**Background**
Survey companies measure the remaining wall thickness of tanks and ship hulls from ropes and scaffolds. A small firm that builds to order for single customers wants to offer them a folding multirotor drone that presses an ultrasonic thickness probe against the wall.

**Goals**
- Press the probe flat on a vertical wall with 25 N, with the heading up to 8° off square.
- Keep the rotor tips at least 80 mm from the wall while pressing square on. If the heading drifts to 20°, something soft must touch before a rotor does.
- Meet the wall at 0.4 m/s without damage.
- Feed water-based gel to the probe face at up to 3 bar, enough for 100 readings of 5 seconds.
- Fly 36 minutes (0.6 h) at an average draw of 820 W, without extra load.
- Carry a further 1.2 kg under the belly.
- Give total thrust of at least 1.5 times take-off weight.
- Stay in the air if one battery fails.
- Hold heading beside steel, where a compass is misled, and see obstacles on all sides.

**Constraints**
- 60 drones a year.
- At most 11 kg at take-off with the extra load, and 1.4 m wide over turning propellers.
- Packing for the van and changing batteries are done by hand, without tools.
- A landing may put twice the take-off weight on one side of the landing gear.
- Outdoor work in dust and drizzle.
- The customers' chargers end at 52.8 V.
- The probe is given: 16 mm in diameter, 15 mm long, with a Microdot socket in its side. Its gauge takes 10 to 32 V.

---

**What pressing on a wall asks of a flying machine**

At 11 kg the drone weighs 108 N. I size each rotor for 45 N, so four give 180 N, or 1.67 times the weight.

The push comes from leaning. The lightest drone leans most: at 7.6 kg, atan(25/74.6) = 18.5°. This costs only 5% more thrust. A separate pusher rotor would keep the body level, but it would need a third of the hover thrust again and a fifth drive, so it loses.

The wall also pushes back below the centre of mass and tips the nose down. With that centre taken at the deck, 297 mm up, an 11 kg drone needs about 34 N from each front rotor, within the 45 N.

**Four rotors inside 1.4 m**

Six rotors would survive a motor failure. With 533 mm propellers, though, they need a ring 1,066 mm across between axes, 1.6 m over the tips. Four rotors, the front pair 710 mm apart, are 1,243 mm wide.

The motors hang under the arm tips. This leaves the pod tops free for radio antennas in front and two satellite antennas behind, about 0.6 m apart, which give heading without a compass.

**How far ahead the probe must stand**

The boom runs under the belly, between the rotor discs, and slopes 3° down. The probe face stands 703 mm ahead of the legs and 139 mm beyond the discs. Leaning brings the rotors closer: at 18.5°, with the probe pushed fully in, about 99 mm remains. A boom 100 mm shorter would leave about 6 mm.

Leaned, the wall bends the boom with 25 × sin 21.5° = 9.2 N. Some 485 mm ahead of the front mount clamp that makes 4.4 N m, or 16 MPa in the 20 × 18 mm carbon tube.

A crossbar carries soft silicone caps 319 mm to each side. At 20° off heading, leaned, they still lead the rotor tips by about 20 mm.

**A probe that finds the wall by itself**

The probe must tilt 18.5 + 3 = 21.5°. A rigid mount fails at once. A ball joint would let the probe spin and wind up its hose and lead. So it sits on a small universal joint with 30° of pitch and 20° of yaw, and a 44 mm guard squares it on the wall.

Behind the joint an aluminium plunger slides 16 mm in an acetal bush, against a spring of 7 to 41 N. At 25 N it is about 8 mm in. At 11 kg and 0.4 m/s the slide must absorb 0.88 J. The spring takes (7 + 41)/2 × 0.016 = 0.38 J, and a rubber buffer in the last 4 mm must take the rest.

**Arms that fold and still feel solid**

Full thrust bends the hinge with 45 N × 0.29 m = 13 N m, before the arm's own weight is taken off. A bare pin would rattle. Instead a threaded sleeve draws the joint's faces together. A 4 N m turn by hand clamps with about 1,250 N, and at a 14 mm radius the joint rocks only at 17 N m. A 30-tooth ratchet on the 1.5 mm pitch holds the sleeve within 0.05 mm. That stops it from unscrewing, but 1,250 N stretches the liner by under 0.01 mm, so the clamp itself hangs on thread friction. Whether that outlasts the rotors' shaking has to be tested before release.

Stiffness, not strength, sizes the 22 × 18 mm carbon tube: I estimate first bending at 69 Hz in front and 82 Hz behind, against 53 Hz in hover. A 20 × 18 mm tube has 43% of the stiffness and would drop the front to about 45 Hz, so spinning up to hover would cross it.

The rear arms are skewed 19°. They rise as they fold, and the front ones pass beneath.

**Drives and two batteries**

A direct-drive outrunner avoids gears. At 130 rpm/V it gives 0.073 N m per ampere, so the 18 A limit allows 1.3 N m. Full thrust needs about 1.2 N m, and the 34 N of a loaded push about 0.9 N m, which is the motor's rating. That leaves no margin, so the winding's temperature in a long push is to be tested. Two 688 bearings carry each 8 mm shaft.

One large battery would be simpler, but its failure drops the drone. Two packs of 274 Wh each feed the bus through an ideal diode. One pack's 60 A carries hover, but not the 72 A of a full climb. One latch bars both packs.

**What 60 a year means for the pieces**

- **Shells, battery cases, masts and gauge box:** sintered PA12, which needs no tooling and allows deep ribs and undercuts. Walls are mostly 1.6 to 2 mm.
- **Frame:** a milled 6061 tray with 3 mm sides and 5 mm corners, closed by a 1.5 mm laser-cut plate so that it resists twist.
- **Hinges, motors and leg joints:** turned and milled aluminium, with 7075 for bells, propeller hubs and sleeve liners.
- **Blades:** moulded in glass-filled nylon, because 480 thin aerofoils a year must match in weight.
- **Caps and skid feet:** moulded rubber.
- **Bought:** carbon tubes, cells, motor kits, cameras, radio, gauge, pump and probe.

**Leads, hose and gel**

Power, signal and antenna leads pass through 13 mm ways in the hinges, wide enough for their plugs. Slack waves between rubber clamps take up the folding. Gel runs from a 70 ml tank through a hollow boom rod. Union nuts pinch the pressure hoses on their barbs, since a plain push fit could creep off at 3 bar.

**Building and servicing it**

Each arm is finished with its harness, then doweled and screwed to the frame through plugged driver holes. Next come the battery bay, nose, top and boards, then the belly plate, bottom shell, legs and batteries, and last the boom and propellers. Lead loops let the covers be laid aside. A lock pawl is replaced with its arm off the frame.

**Check against the brief**

- **25 N, flat, 8° off heading:** met. A cap touches at about 9° at 25 N, and just under 8° at full stroke, beyond that push.
- **80 mm tip clearance:** met, 99 mm.
- **Soft touch first at 20°:** met. At 25 N a 6 mm crossbar would see 430 MPa and, at 100 GPa, bend some 40 mm, so it would warn but not fence. The 10 × 8 mm tube sees 126 MPa and bends about 7 mm of the caps' 20 mm lead. Its tip block is 14 mm thick, and deep enough to pass it below the lower boom rods.
- **Contact at 0.4 m/s:** to be tested, for the buffer's share.
- **Gel:** 70 ml at 6 ml/min gives about 140 readings, so met. I estimate that the pump needs 2.3 of its 3 bar on the wall, to be tested.
- **36 minutes at 820 W:** missed as drawn. 548 Wh gives 40 minutes to empty at the budgeted 7.6 kg. By estimate the milled and sintered pieces bring it to 8.3 kg, and then about 35, at a draw of some 940 W, which the weight of larger cells would only raise. The pieces must shed the extra 0.7 kg; where, and whether their strength allows it, has to be worked out.
- **1.2 kg extra and 11 kg in all:** met for mass and thrust, at about 9.5 kg even with the heavier estimate, but missed for the fixing. The load has none of its own and must share the boom mount's four screws. It needs its own hard points in the frame, placed for balance and out of the lower cameras' view; where they fit among the boards and driver holes has to be worked out.
- **Thrust ratio 1.5:** met, 1.67 at 11 kg.
- **One battery failing:** met in hover, where 11 kg draws about 1,430 W, or 31 A at 46 V; the flight controller is set to hold the climb below the remaining pack's 60 A from then on. Whether it does so before that pack's protection trips is to be tested from a full climb.
- **Heading and obstacles:** two satellite antennas and six camera modules are fitted; performance to be tested.
- **60 a year:** met, since only blades and small rubber pieces need moulds.
- **Width 1.4 m:** met, 1,243 mm.
- **No tools:** met for arms, legs and batteries, missed for the boom, which comes off with four screws. Captive thumb screws, locked against shaking loose, must replace them. A lock that lasts in daily use has to be worked out, together with the load's hard points, since captive screws leave the load nothing to share.
- **Landing:** met for tubes and screw, not yet shown for the tees. 216 N on one leg gives 66 MPa of bending in the strut, 81 MPa in the skid tube when both its feet share the load, and about 1 kN in the lower socket screw. On one foot alone, strut and skid tube see about 130 and 160 MPa. Carbon tube takes several hundred, and an M4 screw of class 8.8 about 5 kN. The sintered tees are to be drop-tested.
- **Dust and drizzle:** to be tested. The motors stay open.
- **52.8 V, probe and gauge:** met, with 12 cells in series, of a type charged to 4.4 V each, a seat for the given probe and a 24 V supply.

Three more weak spots remain. A hard climb runs through the front arms' resonance, and a push at 11 kg sits close to it. At full speed, 78 Hz, the rotors also come within 5% of the rear arms' 82 Hz. Long shaking could crack an arm, so stiffer tubes must lift the front resonance clear of that push and the rear one clear of full speed, at some weight. Their size has to be worked out with the give of hinge and socket counted. No sensor confirms an arm lock; the pilot listens for clicks and looks for a gap. A loose arm could bring the drone down, so a switch at each sleeve must keep the motors off until it is home. Its seat, a sealed way for its lead and an input on the flight controller have to be worked out. The boom's mount hides part of the lower beacon, so it must move or be joined by a second one; the place has to be worked out.

The lighter pieces, the load's hard points, the boom's thumb screws, the stiffer tubes, the sleeve switches and the beacon's remedy are not in the model yet, and release waits for them.

design.py (build123d, millimetres) builds the pieces and their assembly, and ends with product, the parts list, where each made piece names the folder of its shop programs. Its other words: bodies: what moves as one, the first standing still; joins: how the copies of a body hold; joints: a tree, each at 0 in the pose drawn; stops: copies that meet at the end of a range; springs: their two ends; cables: drawn only; order: each copy with the way it comes from, and how far; show: about six seconds of the product at work; bends: pressed aside as the other moves; limbs: a latch, tab or flap that bends as part of its piece; yearly: how many are made in a year; spec: the ratings, loads, sizes and flows of such a product; drives: what moves each axis; tools: tool points with their payload; balances: it walks, flies, swims or balances. Part 1 of 5:

FILE: design.py
"""Inspection drone: a folding quadcopter that presses an ultrasonic thickness probe against a wall."""

import functools
import math
from collections import namedtuple

from build123d import *


# ---- Arms: rotor place, height of the tube, heading, hinge to rotor, side it folds to, propeller angle, turning sense
Arm = namedtuple("Arm", "name x y z heading length fold phase sense")
FRONT_X, FRONT_Y, FRONT_Z, FRONT_HEADING, FRONT_LENGTH = 298, 355, 275, 58, 298
REAR_X, REAR_Y, REAR_Z, REAR_HEADING, REAR_LENGTH = -313, 298, 281, 128, 258
ARMS = [
    Arm("front right", FRONT_X, -FRONT_Y, FRONT_Z, -FRONT_HEADING, FRONT_LENGTH, -1, 70, 1),
    Arm("front left", FRONT_X, FRONT_Y, FRONT_Z, FRONT_HEADING, FRONT_LENGTH, 1, 160, -1),
    Arm("rear left", REAR_X, REAR_Y, REAR_Z, REAR_HEADING, REAR_LENGTH, -1, 166, 1),
    Arm("rear right", REAR_X, -REAR_Y, REAR_Z, -REAR_HEADING, REAR_LENGTH, 1, 22, -1),
]
SWUNG = {("front right", 0): 22}
SKEW, FOLD = 19, 110  # the rear arms rise as they fold, so that the front ones pass under them
TUBE_D, TUBE_BORE, TUBE_GPA = 22, 18, 160  # the arms' first bending lies at 69 Hz in front and 82 Hz behind, well over the rotors' 53 Hz in hover

# ---- Hinge, along the arm from its pin
BARREL_D, SOCKET_LENGTH, SPIGOT_D, SPIGOT_LENGTH, WAY_D = 28, 60, 16, 4, 13  # the way passes an XT30 plug
PIN_D, PIN_LENGTH, PIN_OFFSET = 5, 14, 9  # an ISO 8752 spring pin: it drags in the lug with about 1.6 N m, and so keeps a folded arm folded
BUTT, BUTT_R, FORK, FORK_FLOOR = 6.5, 6, 6.6, -7.1
LUG, LUG_R, LUG_HEEL, ROOT_WAY_Y = 6.5, 5, 4, -2
DOWEL_D, DOWEL_LONG, ROOT_DOWEL_X = 3, 6, 17
SOCKET_PCD, ROOT_FLOOR, ROOT_END = 22, 9, 35
SEAT_DOWEL, SEAT_DOWEL_IN, SEAT_DOWEL_OUT = (SOCKET_PCD / 2, 0), 4.5, 3.5  # clocks the arm on the frame, one way only and within 0.2 degrees
# The sleeve screws onto the socket, and its flat shoulder draws the root against two pads at the top and bottom of the butt. With thread and shoulder greased,
# 4 N m by hand clamp with 1,250 N: the butt would rock only at 17 N m, against the 12 N m of full thrust, of which the liner takes a third.
LOCK_THREAD, LOCK_PITCH, LOCK_CORE, LOCK_START, LOCK_END, LOCK_TURNS = 30, 1.5, 28.4, -19, -11, 21
BUTT_PADS, BUTT_RELIEF = 9, 0.3
FIT_D, LINER_BORE, LINER_D, LINER_NUT_D, LINER_STEP, LINER_RELIEF = BARREL_D - 0.08, BARREL_D, 31, 32.5, -5, -7.5
SLEEVE_D, SLEEVE_START, SLEEVE_END, LINER_END, SLEEVE_TRAVEL = 38, -13, 33, 37.5, LOCK_TURNS * LOCK_PITCH
# In its last turn the sleeve's ratchet clicks over a sprung pawl, which holds it within 0.05 mm of home until a thumb pushes the pawl back.
RATCHET_TEETH, RATCHET_WIDE, RATCHET_DEEP, PAWL_TEETH = 30, 3, 1.2, (13, 14)
PAWL_BACK, PAWL_FOOT, PAWL_FACE, PAWL_SCREW_X, PAWL_SCREW_SEAT, PAWL_THREAD = -29, -21.5, SLEEVE_START - 0.6, -25, 16, 4.8
PAWL_ROOT, PAWL_TIP, PAWL_THICK, PAWL_PROUD, PAWL_SLIT, PAWL_PRESS = -13, 10, 2.4, 3, 2, 4
SOCKET_OUT = [(SPIGOT_D - 1, -SOCKET_LENGTH - SPIGOT_LENGTH), (SPIGOT_D - 0.05, -SOCKET_LENGTH - SPIGOT_LENGTH + 0.5), (SPIGOT_D - 0.05, -SOCKET_LENGTH),
              (FIT_D, -SOCKET_LENGTH), (FIT_D, LOCK_START - 2.4), (LOCK_THREAD, LOCK_START), (LOCK_THREAD, LOCK_END), (FIT_D, LOCK_END + 2.5), (FIT_D, BUTT)]  # (diameter, place)
SOCKET_IN = [(WAY_D, -SOCKET_LENGTH - SPIGOT_LENGTH), (WAY_D, BUTT - 1), (WAY_D + 2, BUTT)]
ROOT_OUT = [(FIT_D, -LUG_R), (FIT_D, ROOT_END - 0.6), (FIT_D - 1.2, ROOT_END)]
ROOT_IN = [(0, -LUG_R), (0, ROOT_FLOOR), (TUBE_D + 0.2, ROOT_FLOOR), (TUBE_D + 0.2, ROOT_END - 0.4), (TUBE_D + 1, ROOT_END)]
LINER_OUT = [(LINER_NUT_D - 0.6, LOCK_START), (LINER_NUT_D, LOCK_START + 0.3), (LINER_NUT_D, LINER_STEP), (LINER_D, LINER_STEP), (LINER_D, LINER_END - 2), (LINER_D - 3, LINER_END)]
LINER_IN = [(LOCK_THREAD, LOCK_START), (LOCK_THREAD, LINER_RELIEF), (LOCK_CORE, LINER_RELIEF), (LINER_BORE, LINER_RELIEF + 1), (LINER_BORE, ROOT_END),
            (TUBE_D + 0.5, ROOT_END), (TUBE_D + 0.5, LINER_END)]
ARM_LEADS = {"plus": (2, 1.6, 3), "minus": (-2, 1.6, 3), "signal": (-1.7, -2, 1.8), "antenna": (1.7, -2, 1.8)}  # across the arm: y, z, diameter
GRIP_LONG = 6

# ---- Motor pod, about the rotor's axis at the height of the tube
POD_BACK, POD_FRONT, POD_HALF, POD_TOP, POD_FLOOR, POD_WALL, POCKET_BACK = -48, 28, 19, 14, -10, 1.5, -40.5
COLLAR_END, COLLAR_D, TUBE_STOP, POD_DOWEL_X, POD_CORNER = -60, 27, -43.5, -53, 4
FOAM, FOAM_GAP, GASKET_WIDE, LEDGE_X = 1.5, 1, 3.5, -42.5  # foam gaskets are squeezed by a third
LID_Z, LID_TOP, HUMP_TOP, HUMP_FRONT, MAST_WALL = POD_TOP + FOAM_GAP, POD_TOP + FOAM_GAP + 2, 21, 3, 1.6
BREATHER_X, BREATHER_D, BREATHER_MOUTH, BREATHER_PATCH, HUMP_RIBS = -14, 3, 5, 7, (-18, -26, -34)
MAST_SCREWS, MAST_PEG_Z, MAST_PEG_D = [(-45, 12.5), (-45, -12.5)], 5, 6
ESC_BACK, ESC_FRONT, ESC_HALF, ESC_SCREWS = -39, 26, 17, [(x, y) for x in (9, -14) for y in (14, -14)]
ESC_PORTS = {"power": (-4.6, -13), "phase": (-7.4, -0.9), "signal": (15.8, -12.4), "light": (22.3, 0)}  # plugs on the board
PHASE_PITCH, LEAD_HOLE_X, LEAD_HOLE_D, PAD, PAD_GAP, PAD_SPACER_D, BOARD = 6, -21.5, 7, 3.5, 3, 4, 1.6
NOSE_FRONT, LENS_LOW, LENS_HIGH, LENS_HALF, LIGHT_FLOOR, LENS_SEAT = 36, -9, 24, 8.5, 30, 33
FRONT_MAST = [(LID_TOP, -15, 35, 18, 13), (27, 0, 34, 14, 11), (50, 6, 32, 12, 10), (78, 10, 30, 10, 9)]  # z, x from, x to, half width, corner
REAR_MAST = [(LID_TOP, -15, 35, 18, 13), (26, -3, 35, 16, 13), (37, -1, 35, 16, 13)]
DIPOLE_X, DIPOLE_D, DIPOLE_Z = 20, 8, (34, 77)
DOME_X, DOME_Z, DOME_HIGH, DOME_D, DOME_TOP_D = 17, 39, 43, 48, 41

# ---- Motor, in the same frame
MOTOR_D, MOTOR_PCD, PILOT_D, SHAFT_D, SEAT_D, BEARING_WIDE = 64, 28, 19, 8, 16, 5
BASE_TOP, BASE_RIM, BASE_FOOT, PILOT_TOP, STATOR_SEAT = -POD_TOP, -23, -41, -12.5, -26
STATOR_D, STATOR_BORE, STACK, SLOTS, POLES = 56, 22, 10, 24, 28
AIR_GAP, MAGNET_THICK, MAGNET_GAP = 0.4, 1, 1.2  # N42SH magnets; the rest of the ring is the steel that carries their flux
BELL_TOP, BELL_BORE, MAGNET_SEAT, BELL_FLOOR, BELL_BOTTOM, BELL_BOSS, HUB_SEAT = -23.5, 62, -37, -44, -46, -42, -49
BASE_VENTS, BASE_VENT_D, BASE_VENT_R, BELL_VENTS, BELL_VENT_D, BELL_VENT_R = 6, 10, 23.5, 6, 14, 22.3
CLIP_Z, CLIP_GROOVE, SHAFT_TOP, SHAFT_END = PILOT_TOP + 0.5, 0.75, -9.6, -52

# ---- Propeller, 533 across with 254 pitch
PIVOT, POST_D, HUB_R, HUB_END_R, HUB_THICK, BAR_HALF, HUB_SCREW = 20, 6, 14, 9, 2.5, 6, 10
NECK_HALF, NECK_END, ROOT_THICK, WAVE_GAP, PLATE_THICK, BLADE_FOLD = 10, 18, 4.5, 0.6, 1.5, 105.8
HUB_HIGH = HUB_THICK + ROOT_THICK + WAVE_GAP
BLADE_STEP, GATE_FLAT, TRIM_WASHER = 19, 9.3, 0.5
# Bell and propeller are each balanced to grade G6.3 of ISO 21940-11 at top speed
BALANCE_GRADE, TOP_RPM, PAIR_LIMIT, PUTTY_R = 6.3, 4700, 5, 25.5  # mm/s, rpm, g mm between the blades of a pair, where the putty lies in the bell
BLADE = [(NECK_HALF, -NECK_HALF, 0, ROOT_THICK, ROOT_THICK), (13, -21, 13, 4.3, 2), (16, -33, 19, 4.1, 1.1), (18, -35, 19, 3.9, 1), (18, -33, 17.5, 3.6, 1),
         (17, -31, 16, 3.4, 1), (16, -28, 14.5, 3.1, 1), (14, -26, 13, 2.9, 1), (12, -24, 12, 2.6, 1), (10, -21, 11, 2.3, 1),
         (7, -19, 10, 2, 1), (3, -18, 9, 1.7, 1), (-7, -16, 8.5, 1.3, 1)]  # leading edge, trailing edge, angle, thickness, edge land

# ---- Body, about the middle of the deck's top
DECK_Z, DECK, RIM, SHELL_FLOOR, BELLY, WALL = 297, 1.5, -35.5, -37, -39, 2
SIDE, NOSE, TAIL, SHOULDER, NOSE_HALF = 70, 124, -133, 101, 46
PLAN = [(NOSE, NOSE_HALF, 6), (SHOULDER, SIDE, 6), (-103, SIDE, 6), (TAIL, 44, 6)]  # left half: x, y, corner
TOP_PLAN = [*PLAN[:2], (-106, SIDE, 6), (-114, 62, 6)]
FRAME_SIDE, FRAME_NOSE, FRAME_TAIL, FRAME_WALL, CORNER_WALL, FRAME_FILLET = 62, 121.5, -130, 3, 5, 4.5
LEG_PAD_Y, LEG_PAD_HALF, LEG_SCREW_Z = 72, 13, (-15, -27)
LEG_DOWELS, LEG_DOWEL_D, LEG_DOWEL_IN, LEG_DOWEL_OUT = [(-8.5, -13.5), (8.5, -13.5)], 4, 7, 5  # x and z on the pad
HARD_POINTS, HARD_POINT_D = [(x, y) for x in (22, 74) for y in (54, -54)], 9
WALL_SCREWS = [(x, s * y) for x, y in ((-125, 20), (-84, 57), (58, 57), (116.5, 21)) for s in (1, -1)]  # the belly plate's
PLATE_SCREWS = WALL_SCREWS + [(x, y) for x in (-8.5, 8.5) for y in (66.5, -66.5)]
SHELL_SCREWS = [(x, s * y) for x, y in ((-115, 30), (-32, 50), (105, 25)) for s in (1, -1)]
DRIVER_HOLE, DRIVER_DEEP, DRIVER_NOTCH, CLINCH_HOLE = 8, 5, 5, 4.2  # drilled square to the wall, the holes pass a hex driver's 4 mm shank at the arms' slant
NOTCH_ENDS = (8, 18)  # of the notch in each leg's pad, along the driver from the middle of the wall
SEAM_X, CREASE_Z, CHINE, FAIRING = 35, -21, 4.5, BARREL_D / 2 + 2.4
BOSS_Z, BOSS_D = -7, 6.5  # the boards' bosses
POWER_X, POWER_ENDS, POWER_HALF = 13, (-38, 48), 42
POWER_HOLES = [(x, s * (POWER_HALF - 4)) for x in (POWER_ENDS[1] - 4, POWER_ENDS[0] + 4) for s in (1, -1)]
CONTROL_X, CONTROL_SIZE, CONTROL_HOLES, DAMPER = -57, (54, 44), (44, 34), 2
POWER_PORTS = {"battery": (31, 25), "front arm": (6, 33), "rear arm": (-22, 33), "pack": (43, 9), "button": (24, 9), "computer": (24, -4),
               "controller": (-33, -9), "radio": (-33, 4), "payload": (-33, 17)}  # the first four are pairs, left and right
CONTROL_PORTS = {"front arm": (12.7, 17.5), "rear arm": (-12.7, 17.5), "link": (-3.6, 17.5), "beacon": (4.85, 17.5), "power": (22.5, 5.5), "computer": (22.5, -6)}  # the same
RADIO_X, RADIO_Y, RADIO_SIZE, RADIO_HOLES, RADIO_CAN, MODULE_PAD = -55, 38, (46, 22), 38, (28, 18, 4.3), 1.5
RADIO_PORTS, RADIO_TOP = {"antenna": (11, 6), "power": (6, 0), "link": (-6, 0), "video": (0, -6)}, BOARD + 3  # the first is one of four
FEED_HOLES, FEED_D, SIGNAL_HOLE, SIGNAL_D, FEED_TIGHT = [(80, 25), (80, -25)], 18, (92, 0), 22, 1
FEED_LEADS = {"plus": (0, 3.6, 4), "minus": (0, -3.6, 4), "data": (5, 0, 2)}  # in each grommet: x, y, diameter
PLUG_TERMINALS = {"plus": (3, 0), "minus": (-3, 0), "data": (0, 9)}  # on the back of a battery's plug, in the battery's frame: y, z
FEED_CROSS, DATA_TURN, DATA_LOW = 8, 62, 20  # the right battery's leads cross, and its data lead dips under them
SIGNAL_LEADS = {"computer": (0, 6, 3), "controller": (5, 3, 2), "beacon": (5, -3, 1.5), "button": (0, -6, 1.5), "radio": (-5, -3, 2), "vision": (-5, 3, 2)}
SPINE_SCREWS, FOOT_SCREWS = [(-88, 0), (-29, 0), (28, 0)], [(50, 24), (50, -24)]
NOSE_SCREWS, NOSE_POSTS = [(51, 52), (51, -52), (113, 0)], [(95, 58), (95, -58)]
TRAY_SCREWS = [SPINE_SCREWS[0], SPINE_SCREWS[2], *NOSE_POSTS]
COVER_SCREWS = [(x, s * y) for x, y in ((-100, 56), (18, 44), (104, 46)) for s in (1, -1)]
ROOF, TRAY_TOP, CROWN = 94, 110, 116
BAY_FRONT, BULKHEAD, SPINE_HALF, BAY_MIDDLE = 41, 2.5, 17.5, 47
PACK_LENGTH, PACK_WIDE, PACK_HIGH, PACK_Y, PACK_WALL, LID_LENGTH, LAP = 165, 52, 92, 44, 1.6, 26, 6
RAIL_DEEP, RAIL_ROOT, RAIL_TIP, RAIL_PLAY, RAIL_NOSE, FLARE, FLARE_LONG = 3.5, 7, 9, 0.3, 8, 2, 10
RUNNER_Y, RUNNER, PACK_GAP, SEAL, SEAL_RECESS, SEAL_SIZE = 14, 0.7, 0.5, 3, 1.6, (24, 38)  # the plug's foam seal presses each battery back on the latch
GUIDE_PINS, GUIDE_PIN_D, GUIDE_PIN_LONG = [(-14, 33), (-14, -33)], 7, 11  # off centre, so that they refuse a battery the wrong way up
PLUG_HALF, PLUG_FLOAT, PLUG_DAMPER, PLUG_SEAT, SOCKET_SCREW = (6, 13), 0.8, 1, 10, 19
CELL_SIZE, SWELL_PAD, VENT_AT, VENT_D = (43.2, 87), 3, (10, 36), 8  # the pads let the cells swell by 8%
LATCH_THICK, LATCH_REACH, LATCH_RAMP, LATCH_PIN_R, LATCH_PIN_D, SHOULDER_LENGTH = 5.4, 36, 3, 8.5, 4.5, 6
CATCH_TIP, CATCH_ROOT, CATCH_HALF, CATCH_SLIT, CATCH_NOSE, CATCH_NOSE_HALF, CATCH_PRESS, CATCH_THICK = 55, 89, 5, 0.8, 2.5, 4, 6, 2.8
COMPUTER_X, COMPUTER_THICK, COMPUTER_SIZE, COMPUTER_HOLES = 50, 6, (56, 64), (46, 54)
SINK_BASE, FIN_HIGH, FIN, FIN_GAP, FIN_GAPS, FAN_HOLES = 2.5, 12, 1.6, 3, 6, 32
VISION_BAR, VISION_LENS, VISION_EAR, SIDE_BASE, END_BASE, SIDE_VISION_X = 11, 2.5, 12.5, 120, 70, 4
TOP_VISION_X, BOTTOM_VISION_X, BEACON_X, BUTTON_X, BOTTOM_BEACON_X, PILOT_Z = -30, -98, 60, -75, -55, 76  # the lower beacon stands behind the payload's mount
CAMERA_D, RANGER_D, PANE, PANE_SEAT, PANE_LAP, BEZEL, PILOT_BOSS = 9, 7, 1, 0.3, 1.5, 1.1, 2.2  # a pane is bonded all round into a bezel before each lens
CABLE_WAY, KERB, KERB_HIGH, DRAINS, DRAIN_D = (72, 100, -20, 20), 1.5, 4, [(x, y) for x in (-88, 28) for y in (37, -37)], 3  # the tray drains outside, over the batteries
PAYLOAD_HOLE, M8_THREAD, M8_PITCH, M8_LONG, PANEL_NUT, M8_PLUG_LONG = (-8, 0), 8, 1, 9.5, 2.5, 30  # IEC 61076-2-104 connectors
INLET_Z, OUTLET_X, MESH = 36, 62, 0.3

# ---- Legs, along the strut from the skid's axis
SKID_Y, SKID_HALF, SKID_D, SLEEVE_LONG, SKID_SLEEVE_D, TEE_D, SPLAY = 185, 165, 16, 22, 25, 19, 21  # the rubber feet hold the tee 3 mm off the ground
SKID_Z = SKID_SLEEVE_D / 2
STRUT_D, STRUT_FOOT, STRUT_TOP, LEG_MOUTH, LEG_SHOULDER, LEG_TOP, LEG_SOCKET_D = 20, 11, 231, 234, 250, 300, 32
LEG_THREAD, LEG_PITCH, PLUG_D, PLUG_TOP, KEY_AT, LEG_SCREW_SEAT = 26, 1, 18, 256, 253.5, 8
LEG_SOCKET_OUT = [(LEG_THREAD - 1.6, LEG_MOUTH), (LEG_THREAD, LEG_MOUTH + 0.8), (LEG_THREAD, LEG_SHOULDER), (LEG_SOCKET_D - 1, LEG_SHOULDER),
                  (LEG_SOCKET_D, LEG_SHOULDER + 0.5), (LEG_SOCKET_D, LEG_TOP - 2), (LEG_SOCKET_D - 4, LEG_TOP)]
LEG_SOCKET_IN = [(PLUG_D + 1, LEG_MOUTH), (PLUG_D, LEG_MOUTH + 0.5), (PLUG_D, PLUG_TOP + 4), (0, PLUG_TOP + 4)]
PLUG_OUT = [(PLUG_D - 1.2, 203), (PLUG_D - 0.2, 203.5), (PLUG_D - 0.2, STRUT_TOP), (24, STRUT_TOP), (24, LEG_MOUTH), (PLUG_D - 0.08, LEG_MOUTH),
            (PLUG_D - 0.08, PLUG_TOP - 0.8), (PLUG_D - 1.6, PLUG_TOP)]
PLUG_BORE = 14
COLLAR_CORD, COLLAR_GAP, COLLAR_MOUTH = 2, 1.6, 2  # an O-ring on the socket's shoulder keeps the collar from shaking loose
COLLAR_TOP = LEG_SHOULDER - COLLAR_GAP
COLLAR_OUT = [(24, 214), (29.5, 228), (29.5, COLLAR_TOP - 0.3), (28.9, COLLAR_TOP)]
COLLAR_IN = [(STRUT_D + 0.4, 214), (STRUT_D + 0.4, STRUT_TOP), (LEG_THREAD, STRUT_TOP), (LEG_THREAD, COLLAR_TOP - COLLAR_MOUTH),
             (LEG_THREAD + 0.4, COLLAR_TOP - COLLAR_MOUTH + 0.2), (LEG_THREAD + 0.4, COLLAR_TOP)]

# ---- Boom, along its axis from the root
BOOM_AT, BOOM_PITCH, BOOM_D, BOOM_START, BOOM_END = (50, 0, 200), 3, 20, -30, 528
CLAMP_X, CLAMP_THICK, CLAMP_HALF, CLAMP_HIGH, CLAMP_GAP, BOLT_Y = (10, 135, 190), 12, 21, 14, 0.5, 15
SHEET, BEND_R, WEB_HALF, WEB_BACK, WEB_FRONT, FLANGE_X, FLANGE_EDGE = 2.5, 2.5, 22.5, -36, 147, (14, 84), 62
RAIL_X, RAIL_WIDE, RAIL_THICK, POST_X, POST_HIGH = (0, 200), 10, 2, (55, 115), 16
BOX_X, BOX_HALF, BOX_HIGH = (30, 157), 22, 62
BOX_TOP = -CLAMP_HIGH - RAIL_THICK - POST_HIGH
LID_SCREWS = [(x, z) for x in (BOX_X[0] + 4.5, BOX_X[1] - 4.5) for z in (BOX_TOP - 4.5, BOX_TOP - BOX_HIGH + 4.5)]
BOX_MIDDLE, LEAD_Y, LEAD_Z, HOSE_AT, HOSE_HOLE = BOX_TOP - 34, -13, (-50, -68), (68, 0), 8
FILLER_X, FILLER_Y, FILLER_LEAN, FILLER_D, FILLER_LONG, FILLER_HOLE, TANK_CAP = 93, 11, 45, 12, 30, 14, 7  # the neck rises from the tank's top, at its high end, and leans out past the rail
CLIP_AT, CLIP_LONG = (CLAMP_X[1], -CLAMP_HALF - 4, 7), 10  # the gel hose's clip, on the middle clamp
TANK_X, TANK_END, PUMP_TOP, PUMP_INLET, SPIGOT_BARB = 84, BOX_X[1] - 9, BOX_TOP - BOX_HIGH + WALL + 16, (77, 8, BOX_MIDDLE - 20), 4
GAUGE_X, GAUGE_Y, GAUGE_HALF, NEST_PLAY, NEST_X = (BOX_X[0] + 8.5, 138), -7, 24, 0.3, (105, 132)
SMA_THREAD, SMA_PITCH, SMA_PLUG_LONG, PLUG_X, COAX_D, COAX_Y = 6.35, 0.706, 18, BOX_X[0] - 3, 2.8, 6  # 1/4-36 UNS
TANK_Y, TANK_WALL, PUMP_SCREWS = BOX_HALF - WALL - 1.4, 0.8, [(46, 6), (67, 6)]  # 2 mm of foam on the lid presses tank and gauge home
ROD_D, ROD_R, ROD_START, ROD_END, SPACER_X, SPACER_THICK = 5, 22.5, 220, 603, (228, 387, 523), 8
ROD_ANGLES = (90, 210, 330)
BAR_X, BAR_Z, BAR_D, BAR_REACH, CAP_D, CAP_X = 571, -21, 10, 322, 12, (10, 29)  # at 25 N on a cap the bar bends about 7 mm

# ---- Probe head, in the same frame
BLOCK_BACK, BLOCK_FRONT, HEAD_SCREW_R, HEAD_SCREW_SEAT, GUIDE_D, GUIDE_BACK, TAIL_BORE = 564, 578, 13.5, 568, 18, 549, 11
HEAD_D, HEAD_BORE, HEAD_FLOOR, LOBE_BACK, HEAD_MOUTH, LOBE_D = 38, 34, 583, ROD_END - 5, ROD_END, 9
BUSH_D, BUSH_LONG, BUSH_FLANGE, STEM_D, STEM_PLAY, STROKE = 13, 25.5, 1, 10, 0.15, 16
SPRING_SEAT_D, SPRING_PILOT_D, SPRING_PILOT = 19, 14.6, 2
KEY_X, KEY_FLAT, KEY_FLOOR, KEY_SLOT = 553, 8.3, 1.8, 3.2
PISTON_BACK, PISTON_FRONT, PISTON_D, SKIRT_BORE, SKIRT_LONG, FLEX_PILOT_D, YOKE_ROOT = 612, 615, 32, 30, 14, 28, 617
STEM_STOP = HEAD_FLOOR + BUSH_FLANGE + SPRING_PILOT + STROKE
BUFFER_D, BUFFER_BORE, BUFFER_LONG = 27, 20, 17
# The aircraft leans 18.5 degrees to push with 25 N, and the boom slopes 3 more: the gimbal follows to 30.
GIMBAL_X, PITCH_TILT, YAW_TILT, CROSS, CROSS_THICK, YOKE_D, YOKE_WIDE, YOKE_TIP, YOKE_GAP, TRUNNION = 626, 30, 20, 11, 6, 19, 6, 2.2, 11.2, 2
PITCH_FLOOR, YAW_FLOOR = (round((CROSS_THICK + YOKE_WIDE * math.sin(math.radians(a))) / 2 / math.cos(math.radians(a)), 2) for a in (PITCH_TILT, YAW_TILT))  # they stop the cross
HOLDER_BACK, PROBE_BACK, PROBE_FACE, PROBE_D, GUARD_BACK, GUARD_FRONT, GUARD_D = 633, 637, 652, 16, 635.5, 654, 44
GUARD_SCREWS, GUARD_SCREW_SEAT, WINDOW_D, GEL_FILM = [(0, 11.6), (0, -11.6)], 647, 13.4, 0.3  # the membrane lies back by a film of gel, so that the whole guard seats
DOT_X, DOT_THREAD, DOT_PITCH, DOT_SLOT, DOT_PLUG = 640.5, 4.83, 0.794, 7, (8.5, 20.5)  # the probe's Microdot socket, 10-32 UNF
GEL_X, GEL_R, GEL_D, GEL_GROOVE, GEL_DEEP, ELBOW_X, ELBOW_REACH = 649.5, 11, 2.4, 3, 1, ROD_END + 3, 8
HOSE_D, HOSE_BORE, UNION_THREAD, UNION_PITCH, UNION_COLLAR, UNION_GRIP, UNION_LONG = 5, 3, 6, 0.75, 1.5, 3, 10.5  # a union nut pinches each end of the pressure hoses on a barb
BARREL_OUT = [(GUIDE_D - 1, GUIDE_BACK), (GUIDE_D - 0.05, GUIDE_BACK + 0.5), (GUIDE_D - 0.05, BLOCK_FRONT), (HEAD_D - 1, BLOCK_FRONT), (HEAD_D, BLOCK_FRONT + 0.5),
              (HEAD_D, LOBE_BACK), (2 * ROD_R + LOBE_D + 1, LOBE_BACK), (2 * ROD_R + LOBE_D + 1, HEAD_MOUTH)]
BARREL_IN = [(TAIL_BORE, GUIDE_BACK), (TAIL_BORE, HEAD_FLOOR - BUSH_LONG - 0.5), (BUSH_D, HEAD_FLOOR - BUSH_LONG - 0.5), (BUSH_D, HEAD_FLOOR),
             (HEAD_BORE, HEAD_FLOOR), (HEAD_BORE, HEAD_MOUTH - 0.5), (HEAD_BORE + 1, HEAD_MOUTH)]
BUSH_OUT = [(BUSH_D - 0.8, -BUSH_LONG), (BUSH_D + 0.06, -BUSH_LONG + 0.6), (BUSH_D + 0.06, 0), (SPRING_SEAT_D, 0), (SPRING_SEAT_D, BUSH_FLANGE),
            (SPRING_PILOT_D, BUSH_FLANGE), (SPRING_PILOT_D, BUSH_FLANGE + SPRING_PILOT)]
PLUNGER_OUT = [(STEM_D - 1.1, GUIDE_BACK), (STEM_D - STEM_PLAY, GUIDE_BACK + 0.5), (STEM_D - STEM_PLAY, STEM_STOP), (SPRING_PILOT_D, STEM_STOP), (SPRING_PILOT_D, PISTON_BACK),
               (SKIRT_BORE - 0.1, PISTON_BACK), (SKIRT_BORE - 0.1, PISTON_FRONT - 1), (PISTON_D, PISTON_FRONT - 1), (PISTON_D, PISTON_FRONT),
               (FLEX_PILOT_D, PISTON_FRONT), (FLEX_PILOT_D, YOKE_ROOT), (YOKE_D, YOKE_ROOT), (YOKE_D, GIMBAL_X + YOKE_TIP)]
HOLDER_OUT = [(YOKE_D, GIMBAL_X - YOKE_TIP), (YOKE_D, HOLDER_BACK), (FLEX_PILOT_D, HOLDER_BACK), (FLEX_PILOT_D, PROBE_BACK - 0.3), (FLEX_PILOT_D - 0.6, PROBE_BACK)]
GUARD_OUT = [(33, GUARD_BACK), (GUARD_D, GUARD_FRONT - 8), (GUARD_D, GUARD_FRONT - 1), (GUARD_D - 2, GUARD_FRONT)]
GUARD_IN = [(FLEX_PILOT_D + 0.1, GUARD_BACK), (FLEX_PILOT_D + 0.1, PROBE_BACK), (PROBE_D + 0.1, PROBE_BACK), (PROBE_D + 0.1, PROBE_FACE + 0.5), (WINDOW_D, PROBE_FACE + 0.5), (WINDOW_D, GUARD_FRONT)]
PUSH_SPRING = {"wire": 1.4, "outer": 18, "active_coils": 3.5, "free_length": 31.5, "fitted_length": PISTON_BACK - HEAD_FLOOR - BUSH_FLANGE}  # 7 to 41 N
FLEX_SPRING = {"wire": 1.8, "outer": PISTON_D, "active_coils": 3, "free_length": 30, "fitted_length": GUARD_BACK - PISTON_FRONT}

# ---- Threads
PITCH = {2: 0.4, 2.5: 0.45, 3: 0.5, 4: 0.7, 5: 0.8}
CLEAR = {2: 2.4, 2.5: 2.9, 3: 3.4, 4: 4.5}
PILOT = {2.2: 1.7, 2.9: 2.3}  # for screws that form their own thread
DRILL_POINT = 0.3  # of the diameter, at 118 degrees
CUT, KEEP = Mode.SUBTRACT, Mode.INTERSECT
X, Y, Z = Vector(1, 0, 0), Vector(0, 1, 0), Vector(0, 0, 1)


# ======================================================================== Frames of reference
def arm_frame(arm):
    """On the tube's axis at the hinge, x outward."""
    return Location((arm.x, arm.y, arm.z), (0, 0, arm.heading)) * Pos(-arm.length, 0, 0)


def hinge_frame(arm):
    """The same, rolled so that z is the pin and the arm folds toward y."""
    rise = 0 if arm.x > 0 else SKEW
    return arm_frame(arm) * Rot(X=rise if arm.fold > 0 else 180 - rise)


def pod_frame(arm):
    return arm_frame(arm) * Pos(arm.length, 0, 0)


def hub_frame(arm):
    return Location((arm.x, arm.y, arm.z + HUB_SEAT), (0, 0, arm.phase))


def blade_frame(arm, k):
    return hub_frame(arm) * Rot(Z=180 * k) * Location((PIVOT, 0, -HUB_THICK - ROOT_THICK / 2), (0, 0, SWUNG.get((arm.name, k), 0)))


def leg_frame(side):
    """On the skid's axis, z up the strut, y away from the body."""
    return Rot(Z=90 - 90 * side) * Location((0, SKID_Y, SKID_Z), (SPLAY, 0, 0))


def pack_frame(side):
    """At the middle of a battery's front; the right one lies upside down."""
    return BODY * Location((BAY_FRONT, side * PACK_Y, BAY_MIDDLE), (90 - 90 * side, 0, 0))


def at(frame, *point):
    return (frame * Pos(*point)).position


def way(frame, direction):
    return at(frame, direction) - frame.position


def facing(point, direction):
    """A place whose z points that way."""
    return Plane(point, z_dir=direction).location


def ring_of(radius, angles):
    return [(radius * math.cos(math.radians(a)), radius * math.sin(math.radians(a))) for a in angles]


def corners(size, centre=(0, 0)):
    return [(centre[0] + i * size[0] / 2, centre[1] + j * size[1] / 2) for i in (1, -1) for j in (1, -1)]


def both_halves(half):
    return [*half, *[(p[0], -p[1], *p[2:]) for p in reversed(half)]]


BODY, BOOM = Pos(0, 0, DECK_Z), Location(BOOM_AT, (0, BOOM_PITCH, 0))
SIDES = (-1, 1)
CORNER_FRAMES = [BODY.inverse() * hinge_frame(arm) * Pos(-SOCKET_LENGTH, 0, 0) for arm in ARMS]  # where the sockets seat
SOCKET_SCREWS = ring_of(SOCKET_PCD / 2, (45, 135, 225, 315))
MOTOR_SCREWS = ring_of(MOTOR_PCD / 2, (45, 135, 225, 315))
RODS, HEAD_SCREWS = ring_of(ROD_R, ROD_ANGLES), ring_of(HEAD_SCREW_R, ROD_ANGLES)
POWER_SCREWS, CONTROL_SCREWS = [(POWER_X + x, y) for x, y in POWER_HOLES], corners(CONTROL_HOLES, (CONTROL_X, 0))
RADIO_SCREWS = corners((RADIO_HOLES, 2 * RADIO_Y), (RADIO_X, 0))
BOARD_BOSSES = POWER_SCREWS + CONTROL_SCREWS + RADIO_SCREWS
DECK_SCREWS = SPINE_SCREWS + FOOT_SCREWS + NOSE_SCREWS
LEG_FLAT = leg_frame(1).inverse() * Pos(0, LEG_PAD_Y, DECK_Z)  # the frame's pad, as the leg socket sees it
FLANGE = BOOM.inverse() * Pos(0, 0, DECK_Z + BELLY)  # the belly, as the boom sees it
VISION_Z, VISION_IN = ROOF + WALL + VISION_BAR / 2, VISION_BAR / 2 + VISION_LENS
SIDE_VISIONS = [Location((SIDE_VISION_X, s * (SIDE - VISION_IN), VISION_Z), (0, 0, 90 - 90 * s)) for s in SIDES]
END_VISIONS = [Location((NOSE - VISION_IN, 0, VISION_Z), (0, 0, -90)), Location((TOP_PLAN[-1][0] + VISION_IN, 0, VISION_Z), (0, 0, 90))]
TOP_VISION = Location((TOP_VISION_X, 0, CROWN - VISION_IN), (0, 0, 90))
BOTTOM_VISION = Location((BOTTOM_VISION_X, 0, BELLY + VISION_IN), (180, 0, -90))
COMPUTER = Plane((COMPUTER_X, 0, BAY_MIDDLE), x_dir=Y, z_dir=X).location
LATCH = Plane((BAY_FRONT - PACK_LENGTH, 0, BAY_MIDDLE), x_dir=Y, z_dir=-X).location
PILOT_CAMERA = Plane((NOSE - 10, 0, PILOT_Z), x_dir=Y, z_dir=X).location
PILOT_EARS = [(15, 0), (-15, 0)]


def driver_lines():
    """Where the axis of each socket screw meets the frame's far wall, and the way to the screw."""
    axes = [(at(seat, p), way(seat, X)) for seat in CORNER_FRAMES for p in across(SOCKET_SCREWS, 0)]
    return [(p - d * (abs(p.Y) + FRAME_SIDE - FRAME_WALL / 2) / abs(d.Y), d) for p, d in axes]


def driver_holes():
    """The mouth of each line's hole on the outside of the wall, and the way in."""
    return [(Vector(p.X, math.copysign(FRAME_SIDE, p.Y), p.Z), Y * math.copysign(1, d.Y)) for p, d in driver_lines()]


def driver_notches():
    """On each side the line nearest the leg's pad grazes its corner: a level plane on that line, x outward."""
    return [Plane(p, x_dir=-d, z_dir=Z) for p, d in sorted(driver_lines(), key=lambda line: abs(line[0].X))[:2]]


def vision_ears(base):
    return [(s * (base / 2 - 16), -VISION_EAR) for s in SIDES]


def vision_windows(base):
    """Two cameras and the two eyes of the infrared ranger: place and diameter."""
    return [(-base / 2, CAMERA_D), (-6, RANGER_D), (6, RANGER_D), (base / 2, CAMERA_D)]


def windows_of(place, base, look):
    """A module's windows on the outer face of their wall, z outward, each with its lens's diameter."""
    return [(place * facing(X * x + look * VISION_IN, look), d) for x, d in vision_windows(base)]


WINDOWS = {"Top tray-1": [w for places, base in ((SIDE_VISIONS, SIDE_BASE), (END_VISIONS, END_BASE)) for p in places for w in windows_of(p, base, Y)],
           "Top cover-1": windows_of(TOP_VISION, END_BASE, Z), "Bottom shell-1": windows_of(BOTTOM_VISION, END_BASE, Z),
           "Nose shell-1": [(facing((NOSE + PILOT_BOSS, 0, PILOT_Z), X), CAMERA_D)]}


# ======================================================================== Sketches and features
def outline(points):
    """A closed sketch through points; a third number rounds that corner."""
    area = sum(a[0] * b[1] - b[0] * a[1] for a, b in zip(points, [*points[1:], points[0]]))
    with BuildSketch() as sketch:
        Polygon(*[p[:2] for p in (points if area > 0 else points[::-1])], align=None)
        for p in points:
            if len(p) > 2 and p[2]:
                fillet(sketch.vertices().sort_by_distance((p[0], p[1], 0))[0], p[2])
    return sketch.sketch


def inset(shape, by):
    with BuildSketch() as sketch:
        add(shape)
        offset(amount=-by)
    return sketch.sketch


def oblong(x0, x1, y0, y1, r=0):
    return outline([(x0, y0, r), (x1, y0, r), (x1, y1, r), (x0, y1, r)])


def slab(shape, low, high, plane=Plane.XY, mode=Mode.ADD):
    """Extrudes a sketch between two heights over a plane."""
    return extrude(plane.offset(low) * shape, high - low, dir=plane.z_dir, mode=mode)


def block(x0, x1, y0, y1, z0, z1, r=0, mode=Mode.ADD):
    return slab(oblong(min(x0, x1), max(x0, x1), min(y0, y1), max(y0, y1), r), z0, z1, mode=mode)


def turned(outside, inside=(), axis=Axis.Z, mode=Mode.ADD):
    """Revolves a profile of (diameter, place): the outside, then the bore, both in rising order."""
    inside = list(inside) or [(0, outside[0][1]), (0, outside[-1][1])]
    if inside[-1][1] < outside[-1][1]:
        inside.append((0, outside[-1][1]))
    points = [*outside, *reversed(inside)]
    shape = outline([(p, d / 2) for d, p in points]) if axis == Axis.X else Plane.XZ * outline([(d / 2, p) for d, p in points])
    return revolve(shape, axis, mode=mode)


def tube(d, bore, start, end, axis=Axis.Z):
    return turned([(d, start), (d, end)], [(bore, start), (bore, end)], axis)


def pegs(points, along, d, length, mode=Mode.ADD):
    with Locations(*[facing(p, along) for p in points]):
        Cylinder(d / 2, length, align=(Align.CENTER, Align.CENTER, Align.MIN), mode=mode)


def holes(points, along, d, depth):
    pegs(points, along, d, depth, CUT)


def tapped(points, along, d, depth):
    """A blind thread, drilled three pitches deeper."""
    holes(points, along, d, depth)
    holes(points, along, d - PITCH[d], depth + 3 * PITCH[d])


def level(points, z):
    return [(*p[:2], z) for p in points]


def across(points, x):
    return [(x, *p) for p in points]


def cutter_radius(radius):
    """Rounds the corners of a sketch that a cutter can't reach: from outside, or, with a negative radius, from within a pocket."""
    offset(amount=radius)
    offset(amount=-radius)


# ======================================================================== Body
def frame_plan(side_wall=0, corner_wall=0, end_wall=0):
    """The frame's outline, with a flat square to each arm."""
    side, half = FRAME_SIDE - side_wall, []
    for seat, end in ((CORNER_FRAMES[1], FRAME_NOSE - end_wall), (CORNER_FRAMES[2], FRAME_TAIL + end_wall)):
        p, d = at(seat, -corner_wall, 0, 0), way(seat, X)
        half += [(end, p.Y - (end - p.X) * d.X / d.Y), (p.X - (side - p.Y) * d.Y / d.X, side)]
    return [half[0], half[1], half[3], half[2]]


def frame_wall():
    half = frame_plan()
    pad = [(LEG_PAD_HALF, FRAME_SIDE, FRAME_FILLET), (LEG_PAD_HALF, LEG_PAD_Y, 1), (-LEG_PAD_HALF, LEG_PAD_Y, 1), (-LEG_PAD_HALF, FRAME_SIDE, FRAME_FILLET)]
    return outline(both_halves([*half[:2], *pad, *half[2:]]))


def frame_pocket():
    with BuildSketch() as sketch:
        add(outline(both_halves(frame_plan(FRAME_WALL, CORNER_WALL, WALL))))
        for x, y in HARD_POINTS + WALL_SCREWS:
            with Locations(Location((x + math.copysign(5, x), y), 0) if abs(x) > SHOULDER else Location((x, y + math.copysign(5, y)), 90)):
                SlotCenterToCenter(10, 10 if (x, y) in HARD_POINTS else 8, mode=CUT)
        cutter_radius(-FRAME_FILLET)
    return sketch.sketch


def frame_deck():
    with BuildSketch() as sketch:
        add(inset(outline(both_halves(PLAN)), WALL + 0.3))
        RectangleRounded(2 * LEG_PAD_HALF, 2 * LEG_PAD_Y, 1)
        cutter_radius(1.5)
    return sketch.sketch


def make_centre_frame():
    """A tray, closed below by the belly plate, that carries arms, legs, batteries and boards."""
    with BuildPart() as frame:
        slab(frame_wall(), RIM, -DECK)
        slab(frame_pocket(), RIM, -DECK, mode=CUT)
        slab(frame_deck(), -DECK, 0)
        pegs(level(HARD_POINTS, RIM), -Z, HARD_POINT_D, RIM - BELLY)
        pegs(level(BOARD_BOSSES, BOSS_Z), Z, BOSS_D, -BOSS_Z - DECK)
        holes(level(BOARD_BOSSES, BOSS_Z), Z, 2.5, -BOSS_Z)
        tapped(level(HARD_POINTS, BELLY), Z, 4, 10)
        tapped(level(PLATE_SCREWS, RIM), Z, 3, 7.5)
        holes(level(DECK_SCREWS, 0), -Z, CLEAR[3], DECK)
        holes(level(FEED_HOLES, 0), -Z, FEED_D, DECK)
        holes(level([SIGNAL_HOLE], 0), -Z, SIGNAL_D, DECK)
        for seat in CORNER_FRAMES:
            holes([seat.position], way(seat, -X), SPIGOT_D, CORNER_WALL + 1)
            holes([at(seat, p) for p in across(SOCKET_SCREWS, 0)], way(seat, -X), CLEAR[3], CORNER_WALL + 1)
            holes([at(seat, 0, *SEAT_DOWEL)], way(seat, -X), DOWEL_D + 0.02, CORNER_WALL + 1)
        for s in SIDES:
            holes([(0, s * LEG_PAD_Y, z) for z in LEG_SCREW_Z], -s * Y, 4, LEG_PAD_Y - FRAME_SIDE + FRAME_WALL)
            holes([(x, s * LEG_PAD_Y, z) for x, z in LEG_DOWELS], -s * Y, LEG_DOWEL_D - 0.02, LEG_DOWEL_IN + 1.5)
        for p, inward in driver_holes():  # with the drill's point, which meets the hard points' ribs
            holes([p - inward], inward, DRIVER_HOLE, DRIVER_DEEP + 1)
            with Locations(facing(p + inward * DRIVER_DEEP, inward)):
                Cone(DRIVER_HOLE / 2, 0, DRILL_POINT * DRIVER_HOLE, align=(Align.CENTER, Align.CENTER, Align.MIN), mode=CUT)
        for plane in driver_notches():
            slab(oblong(*NOTCH_ENDS, -DRIVER_NOTCH / 2, DRIVER_NOTCH / 2), -DRIVER_NOTCH / 2, DRIVER_NOTCH / 2, plane, CUT)
    return frame.part


def make_belly_plate():
    """Makes a closed box of the frame, against twist and the legs' pull"""
    thick = RIM - SHELL_FLOOR
    with BuildPart() as plate:
        slab(inset(frame_wall(), 0.2), 0, thick)
        with BuildSketch(), Locations((BOTTOM_VISION_X, 0)):  # window for the cameras that look down
            RectangleRounded(VISION_BAR + 1, END_BASE + VISION_BAR + 1, 1)
            with Locations(*[(y / 2, x) for x, y in vision_ears(END_BASE)]):
                SlotCenterToCenter(VISION_EAR + 2, 7.5)
        extrude(amount=thick, mode=CUT)
        holes(level(HARD_POINTS, 0), Z, HARD_POINT_D + 0.3, thick)
        holes(level(PLATE_SCREWS, 0), Z, CLEAR[3], thick)
        holes(level(SHELL_SCREWS, 0), Z, CLINCH_HOLE, thick)
        holes([(BOTTOM_BEACON_X, 0, 0)], Z, 17, thick)
        holes([(*PAYLOAD_HOLE, 0)], Z, M8_THREAD + 0.2, thick)
    return plate.part


def vision_posts(place, base, floor, up=Z):
    """Two posts from a floor to the ears of a vision module."""
    tops = [at(place, *ear, 0) - up for ear in vision_ears(base)]
    pegs(tops, -up, 6, abs(tops[0].Z - floor))
    holes(tops, -up, PILOT[2.2], 5.2)


def bezels(windows):
    """Raised rims with a seat for a pane, and the lenses' holes through the wall."""
    for place, d in windows:
        pegs([place.position], way(place, Z), d + 2 * (PANE_LAP + BEZEL), PANE_SEAT + PANE)
    for place, d in windows:
        holes([at(place, 0, 0, PANE_SEAT)], way(place, Z), d + 2 * PANE_LAP + 0.3, PANE)
        holes([at(place, 0, 0, PANE_SEAT)], way(place, -Z), d + 0.5, PANE_SEAT + WALL)


def pane(d):
    with BuildPart() as window:
        pegs([(0, 0, 0)], Z, d + 2 * PANE_LAP, PANE)
    return window.part


def make_camera_window():
    return pane(CAMERA_D)


def make_ranger_window():
    return pane(RANGER_D)


def cradle(radius, top):
    """A U, open upward, round an arm's socket."""
    with BuildSketch() as sketch:
        Circle(radius)
        with Locations((0, top / 2)):
            Rectangle(2 * radius, top)
    return sketch.sketch


def shell_section(wall, corner):
    """Across the bottom shell: upright sides that turn in below a crease."""
    half = [(SIDE - wall, 0), (SIDE - wall, CREASE_Z), (SIDE - CHINE - 0.8 * wall, BELLY + wall, corner)]
    return outline([*half, *[(-p[0], *p[1:]) for p in reversed(half)]])


def make_bottom_shell():
    plan = outline(both_halves(PLAN))
    with BuildPart() as shell:
        slab(plan, BELLY, 0)
        slab(shell_section(0, 3), TAIL, NOSE, Plane.YZ, KEEP)
        seats = [Plane(seat.position, x_dir=Z.cross(way(seat, X)), z_dir=way(seat, X)) for seat in CORNER_FRAMES]
        for seat in seats:  # square fairings at the arm roots
            slab(outline([(-FAIRING, -FAIRING, 5), (FAIRING, -FAIRING, 5), (FAIRING, -seat.origin.Z - 3), (-FAIRING, -seat.origin.Z - 3)]), 2, 24, seat)
        with BuildPart(mode=CUT):
            slab(inset(plan, WALL), SHELL_FLOOR, 0)
            slab(shell_section(WALL, 1), TAIL, NOSE, Plane.YZ, KEEP)
        for seat in seats:
            slab(cradle(BARREL_D / 2 + 0.4, 30), 0, 26, seat, CUT)
        for s in SIDES:
            block(-LEG_PAD_HALF - 1, LEG_PAD_HALF + 1, s * (FRAME_SIDE + 0.5), s * LEG_PAD_Y, BELLY, 0, mode=CUT)
            block(SEAM_X - 0.5, SEAM_X + 0.5, s * (SIDE - 0.6), s * SIDE, BELLY, 0, mode=CUT)  # panel seam
        vision_posts(BOTTOM_VISION, END_BASE, SHELL_FLOOR)
        bezels(WINDOWS["Bottom shell-1"])
        holes(level(HARD_POINTS, BELLY), Z, HARD_POINT_D + 0.6, WALL)
        holes(level(WALL_SCREWS, BELLY), Z, 6.4, WALL)
        holes(level(SHELL_SCREWS, BELLY), Z, CLEAR[3], WALL)
        holes(level([(BOTTOM_BEACON_X, 0)], BELLY), Z, 12.2, WALL)
        holes(level([PAYLOAD_HOLE], BELLY), Z, 17, WALL)
    return shell.part


def dovetail(root, play=0):
    """A battery's rail in section; it stands out toward -y."""
    return outline([(root, RAIL_ROOT + play), (root - RAIL_DEEP - play, RAIL_TIP + 1.5 * play), (root - RAIL_DEEP - play, -RAIL_TIP - 1.5 * play), (root, -RAIL_ROOT - play)])


def plug_window(play, low, high, plane=Plane.YZ):
    slab(oblong(-PLUG_HALF[0] - play, PLUG_HALF[0] + play, -PLUG_HALF[1] - play, PLUG_HALF[1] + play), low, high, plane, CUT)


def seal_plan(play=0):
    return oblong(-SEAL_SIZE[0] / 2 - play, SEAL_SIZE[0] / 2 + play, -SEAL_SIZE[1] / 2 - play, SEAL_SIZE[1] / 2 + play, 3)

def make_battery_bay():
    """The hollow spine between the batteries, with the latch's sprung catch, and the wall that they plug into"""
    back, face = BAY_FRONT - PACK_LENGTH, BAY_FRONT + PACK_GAP
    front, boss = face + BULKHEAD, PLUG_SEAT - PLUG_DAMPER
    with BuildPart() as bay:
        block(back, face, -SPINE_HALF, SPINE_HALF, 0, ROOF)
        block(back + WALL, face, 1.5 - SPINE_HALF, SPINE_HALF - 1.5, 0, ROOF, mode=CUT)
        block(face, front, WALL + 0.2 - SIDE, SIDE - WALL - 0.2, 0, ROOF)
        for x, _ in SPINE_SCREWS:
            block(x - 0.75, x + 0.75, 1 - SPINE_HALF, SPINE_HALF - 1, 0, ROOF)
        pegs(level(SPINE_SCREWS, 0), Z, 7, 14)
        pegs(level(TRAY_SCREWS[:2], ROOF), -Z, 7, 14)
        for s in SIDES:
            place = BODY.inverse() * pack_frame(s)
            pack, rail = Plane(place * Plane.YZ.location), -PACK_WIDE / 2
            block(back, face, s * 12.5, s * SPINE_HALF, BAY_MIDDLE - 11.5, BAY_MIDDLE + 11.5)
            block(back, back + FLARE_LONG + 1, s * 10.5, s * SPINE_HALF, BAY_MIDDLE - 14.5, BAY_MIDDLE + 14.5)
            slab(dovetail(rail, RAIL_PLAY), -PACK_LENGTH, -LID_LENGTH + 1, pack, CUT)
            loft([pack.offset(-PACK_LENGTH) * dovetail(rail, RAIL_PLAY + FLARE), pack.offset(FLARE_LONG - PACK_LENGTH) * dovetail(rail, RAIL_PLAY)], mode=CUT)
            slab(seal_plan(2), PACK_GAP + BULKHEAD, PACK_GAP + BULKHEAD + SEAL_RECESS, pack)
            seats = [at(place, boss, 0, k * SOCKET_SCREW) for k in SIDES]
            pegs(seats, -X, 8, boss - PACK_GAP - BULKHEAD)
            holes(seats, -X, PILOT[2.9], 6)
            slab(seal_plan(0.3), PACK_GAP, PACK_GAP + SEAL_RECESS, pack, CUT)
            plug_window(PLUG_FLOAT, PACK_GAP, boss, pack)
            pegs([at(place, p) for p in across(GUIDE_PINS, PACK_GAP)], -X, GUIDE_PIN_D, GUIDE_PIN_LONG - 4)
            with Locations(*[facing(at(place, p), -X) for p in across(GUIDE_PINS, PACK_GAP + 4 - GUIDE_PIN_LONG)]):
                Cone(GUIDE_PIN_D / 2, 1.5, 4, align=(Align.CENTER, Align.CENTER, Align.MIN))
        for x, y in FOOT_SCREWS:
            block(front - 1, x + 3.5, y - 3.5, y + 3.5, 0, 11, 0.9)
        holes(level(SPINE_SCREWS + FOOT_SCREWS, 0), Z, PILOT[2.9], 9.5)
        holes(level(TRAY_SCREWS[:2], ROOF), -Z, PILOT[2.9], 9.5)
        seats = [at(COMPUTER, *p, 0) for p in corners(COMPUTER_HOLES)]
        pegs(seats, -X, 7, COMPUTER_X - front)
        holes(seats, -X, PILOT[2.9], 8)
        pegs([LATCH.position], X, 12, 13)
        holes([LATCH.position], X, 6, 8)
        holes([LATCH.position], X, 5.2, 11)
        pegs([at(LATCH, 0, LATCH_PIN_R, 0)], -X, LATCH_PIN_D, 2)  # the latch's stop
        slit = CATCH_HALF + CATCH_SLIT
        block(back, back + WALL, -slit, slit, CATCH_TIP - CATCH_SLIT, CATCH_ROOT, mode=CUT)
        block(back, back + CATCH_THICK, -CATCH_HALF, CATCH_HALF, CATCH_TIP, CATCH_ROOT)
        block(back, back + 2 * WALL, 1 - SPINE_HALF, SPINE_HALF - 1, CATCH_ROOT, ROOF)
        slab(outline([(back, CATCH_TIP), (back, CATCH_TIP + 6), (back - CATCH_NOSE, CATCH_TIP + 3), (back - CATCH_NOSE, CATCH_TIP)]), -CATCH_NOSE_HALF, CATCH_NOSE_HALF, Plane.XZ)
    return bay.part


def make_plug_seal():
    with BuildPart() as seal:
        slab(seal_plan(), 0, SEAL)
        plug_window(PLUG_FLOAT, 0, SEAL, Plane.XY)
    return seal.part


def make_nose_shell():
    plan, back = outline(both_halves(PLAN)), BAY_FRONT + 0.5
    with BuildPart() as nose:
        slab(plan, 0, ROOF)
        slab(inset(plan, WALL), 0, ROOF, mode=CUT)
        block(TAIL, back, -SIDE, SIDE, 0, ROOF, mode=CUT)
        for x, y in NOSE_SCREWS[:2]:
            block(x - 3.5, x + 3.5, y - math.copysign(3.5, y), math.copysign(SIDE - 1, y), 0, 11)
        block(NOSE_SCREWS[2][0] - 3.5, NOSE - 1, -3.5, 3.5, 0, 11)
        for x, y in NOSE_POSTS:
            block(x - 3.5, x + 3.5, y - math.copysign(3.5, y), math.copysign(SIDE - 1, y), ROOF - 11, ROOF)
        holes(level(NOSE_SCREWS, 0), Z, PILOT[2.9], 9.5)
        holes(level(NOSE_POSTS, ROOF), -Z, PILOT[2.9], 9.5)
        for s in SIDES:
            block(46, 78, s * (SIDE - 0.7), s * SIDE, 6, ROOF - 5, mode=CUT)  # sunk panel with the air outlet
            with Locations(Plane(origin=(OUTLET_X, s * SIDE, BAY_MIDDLE + 2), x_dir=X, z_dir=Y)), GridLocations(0, 6, 1, 11):
                Box(24, 2.2, 3 * WALL, mode=CUT)
            block(82, 94, s * SIDE, s * (SIDE + 0.8), 70, 86)  # service cap
        with Locations(Plane.YZ.offset(NOSE) * Pos(0, INLET_Z)), GridLocations(0, 6, 1, 7):  # air inlet
            Box(52, 2.2, 3 * WALL, mode=CUT)
        ears = [at(PILOT_CAMERA, *p, 0) for p in PILOT_EARS]
        pegs(ears, X, 6, 9)
        holes(ears, X, PILOT[2.2], 6)
        pegs([(NOSE, 0, PILOT_Z)], X, 19, PILOT_BOSS)
        holes([PILOT_CAMERA.position], X, 12.5, 11.2)
        bezels(WINDOWS["Nose shell-1"])
    return nose.part


def make_top_tray():
    """The batteries' roof, with the cameras that look ahead, back, up and to the sides."""
    plan, floor = outline(both_halves(TOP_PLAN)), ROOF + WALL
    with BuildPart() as tray:
        slab(plan, ROOF, TRAY_TOP - FOAM_GAP)
        for s in SIDES:  # round pads on the nose's corners
            a, b = Vector(NOSE, s * NOSE_HALF, floor), Vector(SHOULDER, s * SIDE, floor)
            out = (b - a).normalized().cross(Z) * s
            with Locations(facing((a + b) / 2 + out * 0.3, out)):
                Cone(12, 10, 2.5, align=(Align.CENTER, Align.CENTER, Align.MIN))
            pegs([(a + b) / 2 + Z * 5 - out], out, 9, 2)
        slab(inset(plan, WALL), floor, TRAY_TOP, mode=CUT)
        for place, base in [(p, SIDE_BASE) for p in SIDE_VISIONS] + [(p, END_BASE) for p in END_VISIONS]:
            vision_posts(place, base, floor)
        bezels(WINDOWS["Top tray-1"])
        vision_posts(TOP_VISION, END_BASE, floor)
        pegs(level(COVER_SCREWS, floor), Z, 7, TRAY_TOP - floor)
        holes(level(COVER_SCREWS, TRAY_TOP), -Z, PILOT[2.9], 9.5)
        holes(level(TRAY_SCREWS, ROOF), Z, CLEAR[3], WALL)
        slab(inset(oblong(*CABLE_WAY, 6), -KERB), floor, floor + KERB_HIGH)
        block(*CABLE_WAY, ROOF, floor + KERB_HIGH, 6, CUT)
        holes(level(DRAINS, ROOF), Z, DRAIN_D, WALL)
    return tray.part


def make_top_cover():
    plan = outline(both_halves(TOP_PLAN))
    with BuildPart() as cover:
        slab(plan, TRAY_TOP, CROWN)
        fillet(cover.edges().group_by(Axis.Z)[-1], 4.5)
        slab(inset(plan, WALL + 1.5), TRAY_TOP, CROWN - WALL, mode=CUT)
        for s in SIDES:  # ribs
            block(TOP_PLAN[-1][0] + WALL, NOSE - 6, s * 43, s * 44.5, TRAY_TOP + 1, CROWN - WALL)
        for x in (-55, 18, 85):
            block(x, x + 1.5, WALL - SIDE, SIDE - WALL, TRAY_TOP + 1, CROWN - WALL)
        pegs(level(COVER_SCREWS, TRAY_TOP), Z, 9, CROWN - TRAY_TOP - 1)
        holes(level(COVER_SCREWS, TRAY_TOP), Z, CLEAR[3], WALL)
        holes(level(COVER_SCREWS, CROWN), -Z, 6.2, CROWN - TRAY_TOP - WALL)
        bezels(WINDOWS["Top cover-1"])
        holes(level([(BEACON_X, 0), (BUTTON_X, 0)], CROWN), -Z, 12.2, WALL)
    return cover.part


def gasket(plan):
    with BuildPart() as foam:
        slab(plan, 0, FOAM)
        slab(inset(plan, GASKET_WIDE), 0, FOAM, mode=CUT)
    return foam.part


def make_cover_gasket():
    return gasket(outline(both_halves(TOP_PLAN)))


def pack_section(less=0):
    return oblong(less - PACK_WIDE / 2, PACK_WIDE / 2 - less, less - PACK_HIGH / 2, PACK_HIGH / 2 - less, 4 - less)


def runners(back, front, nose=0):
    """Ribs above and below a battery, which hold its rail at the slot's height."""
    for s in SIDES:
        foot, top = s * (PACK_HIGH / 2 - 0.5), s * (PACK_HIGH / 2 + RUNNER)
        for y in (-RUNNER_Y, RUNNER_Y):
            slab(outline([(back, foot), (front, foot), (front - nose, top), (back, top)]), y - 1.5, y + 1.5, Plane.XZ)
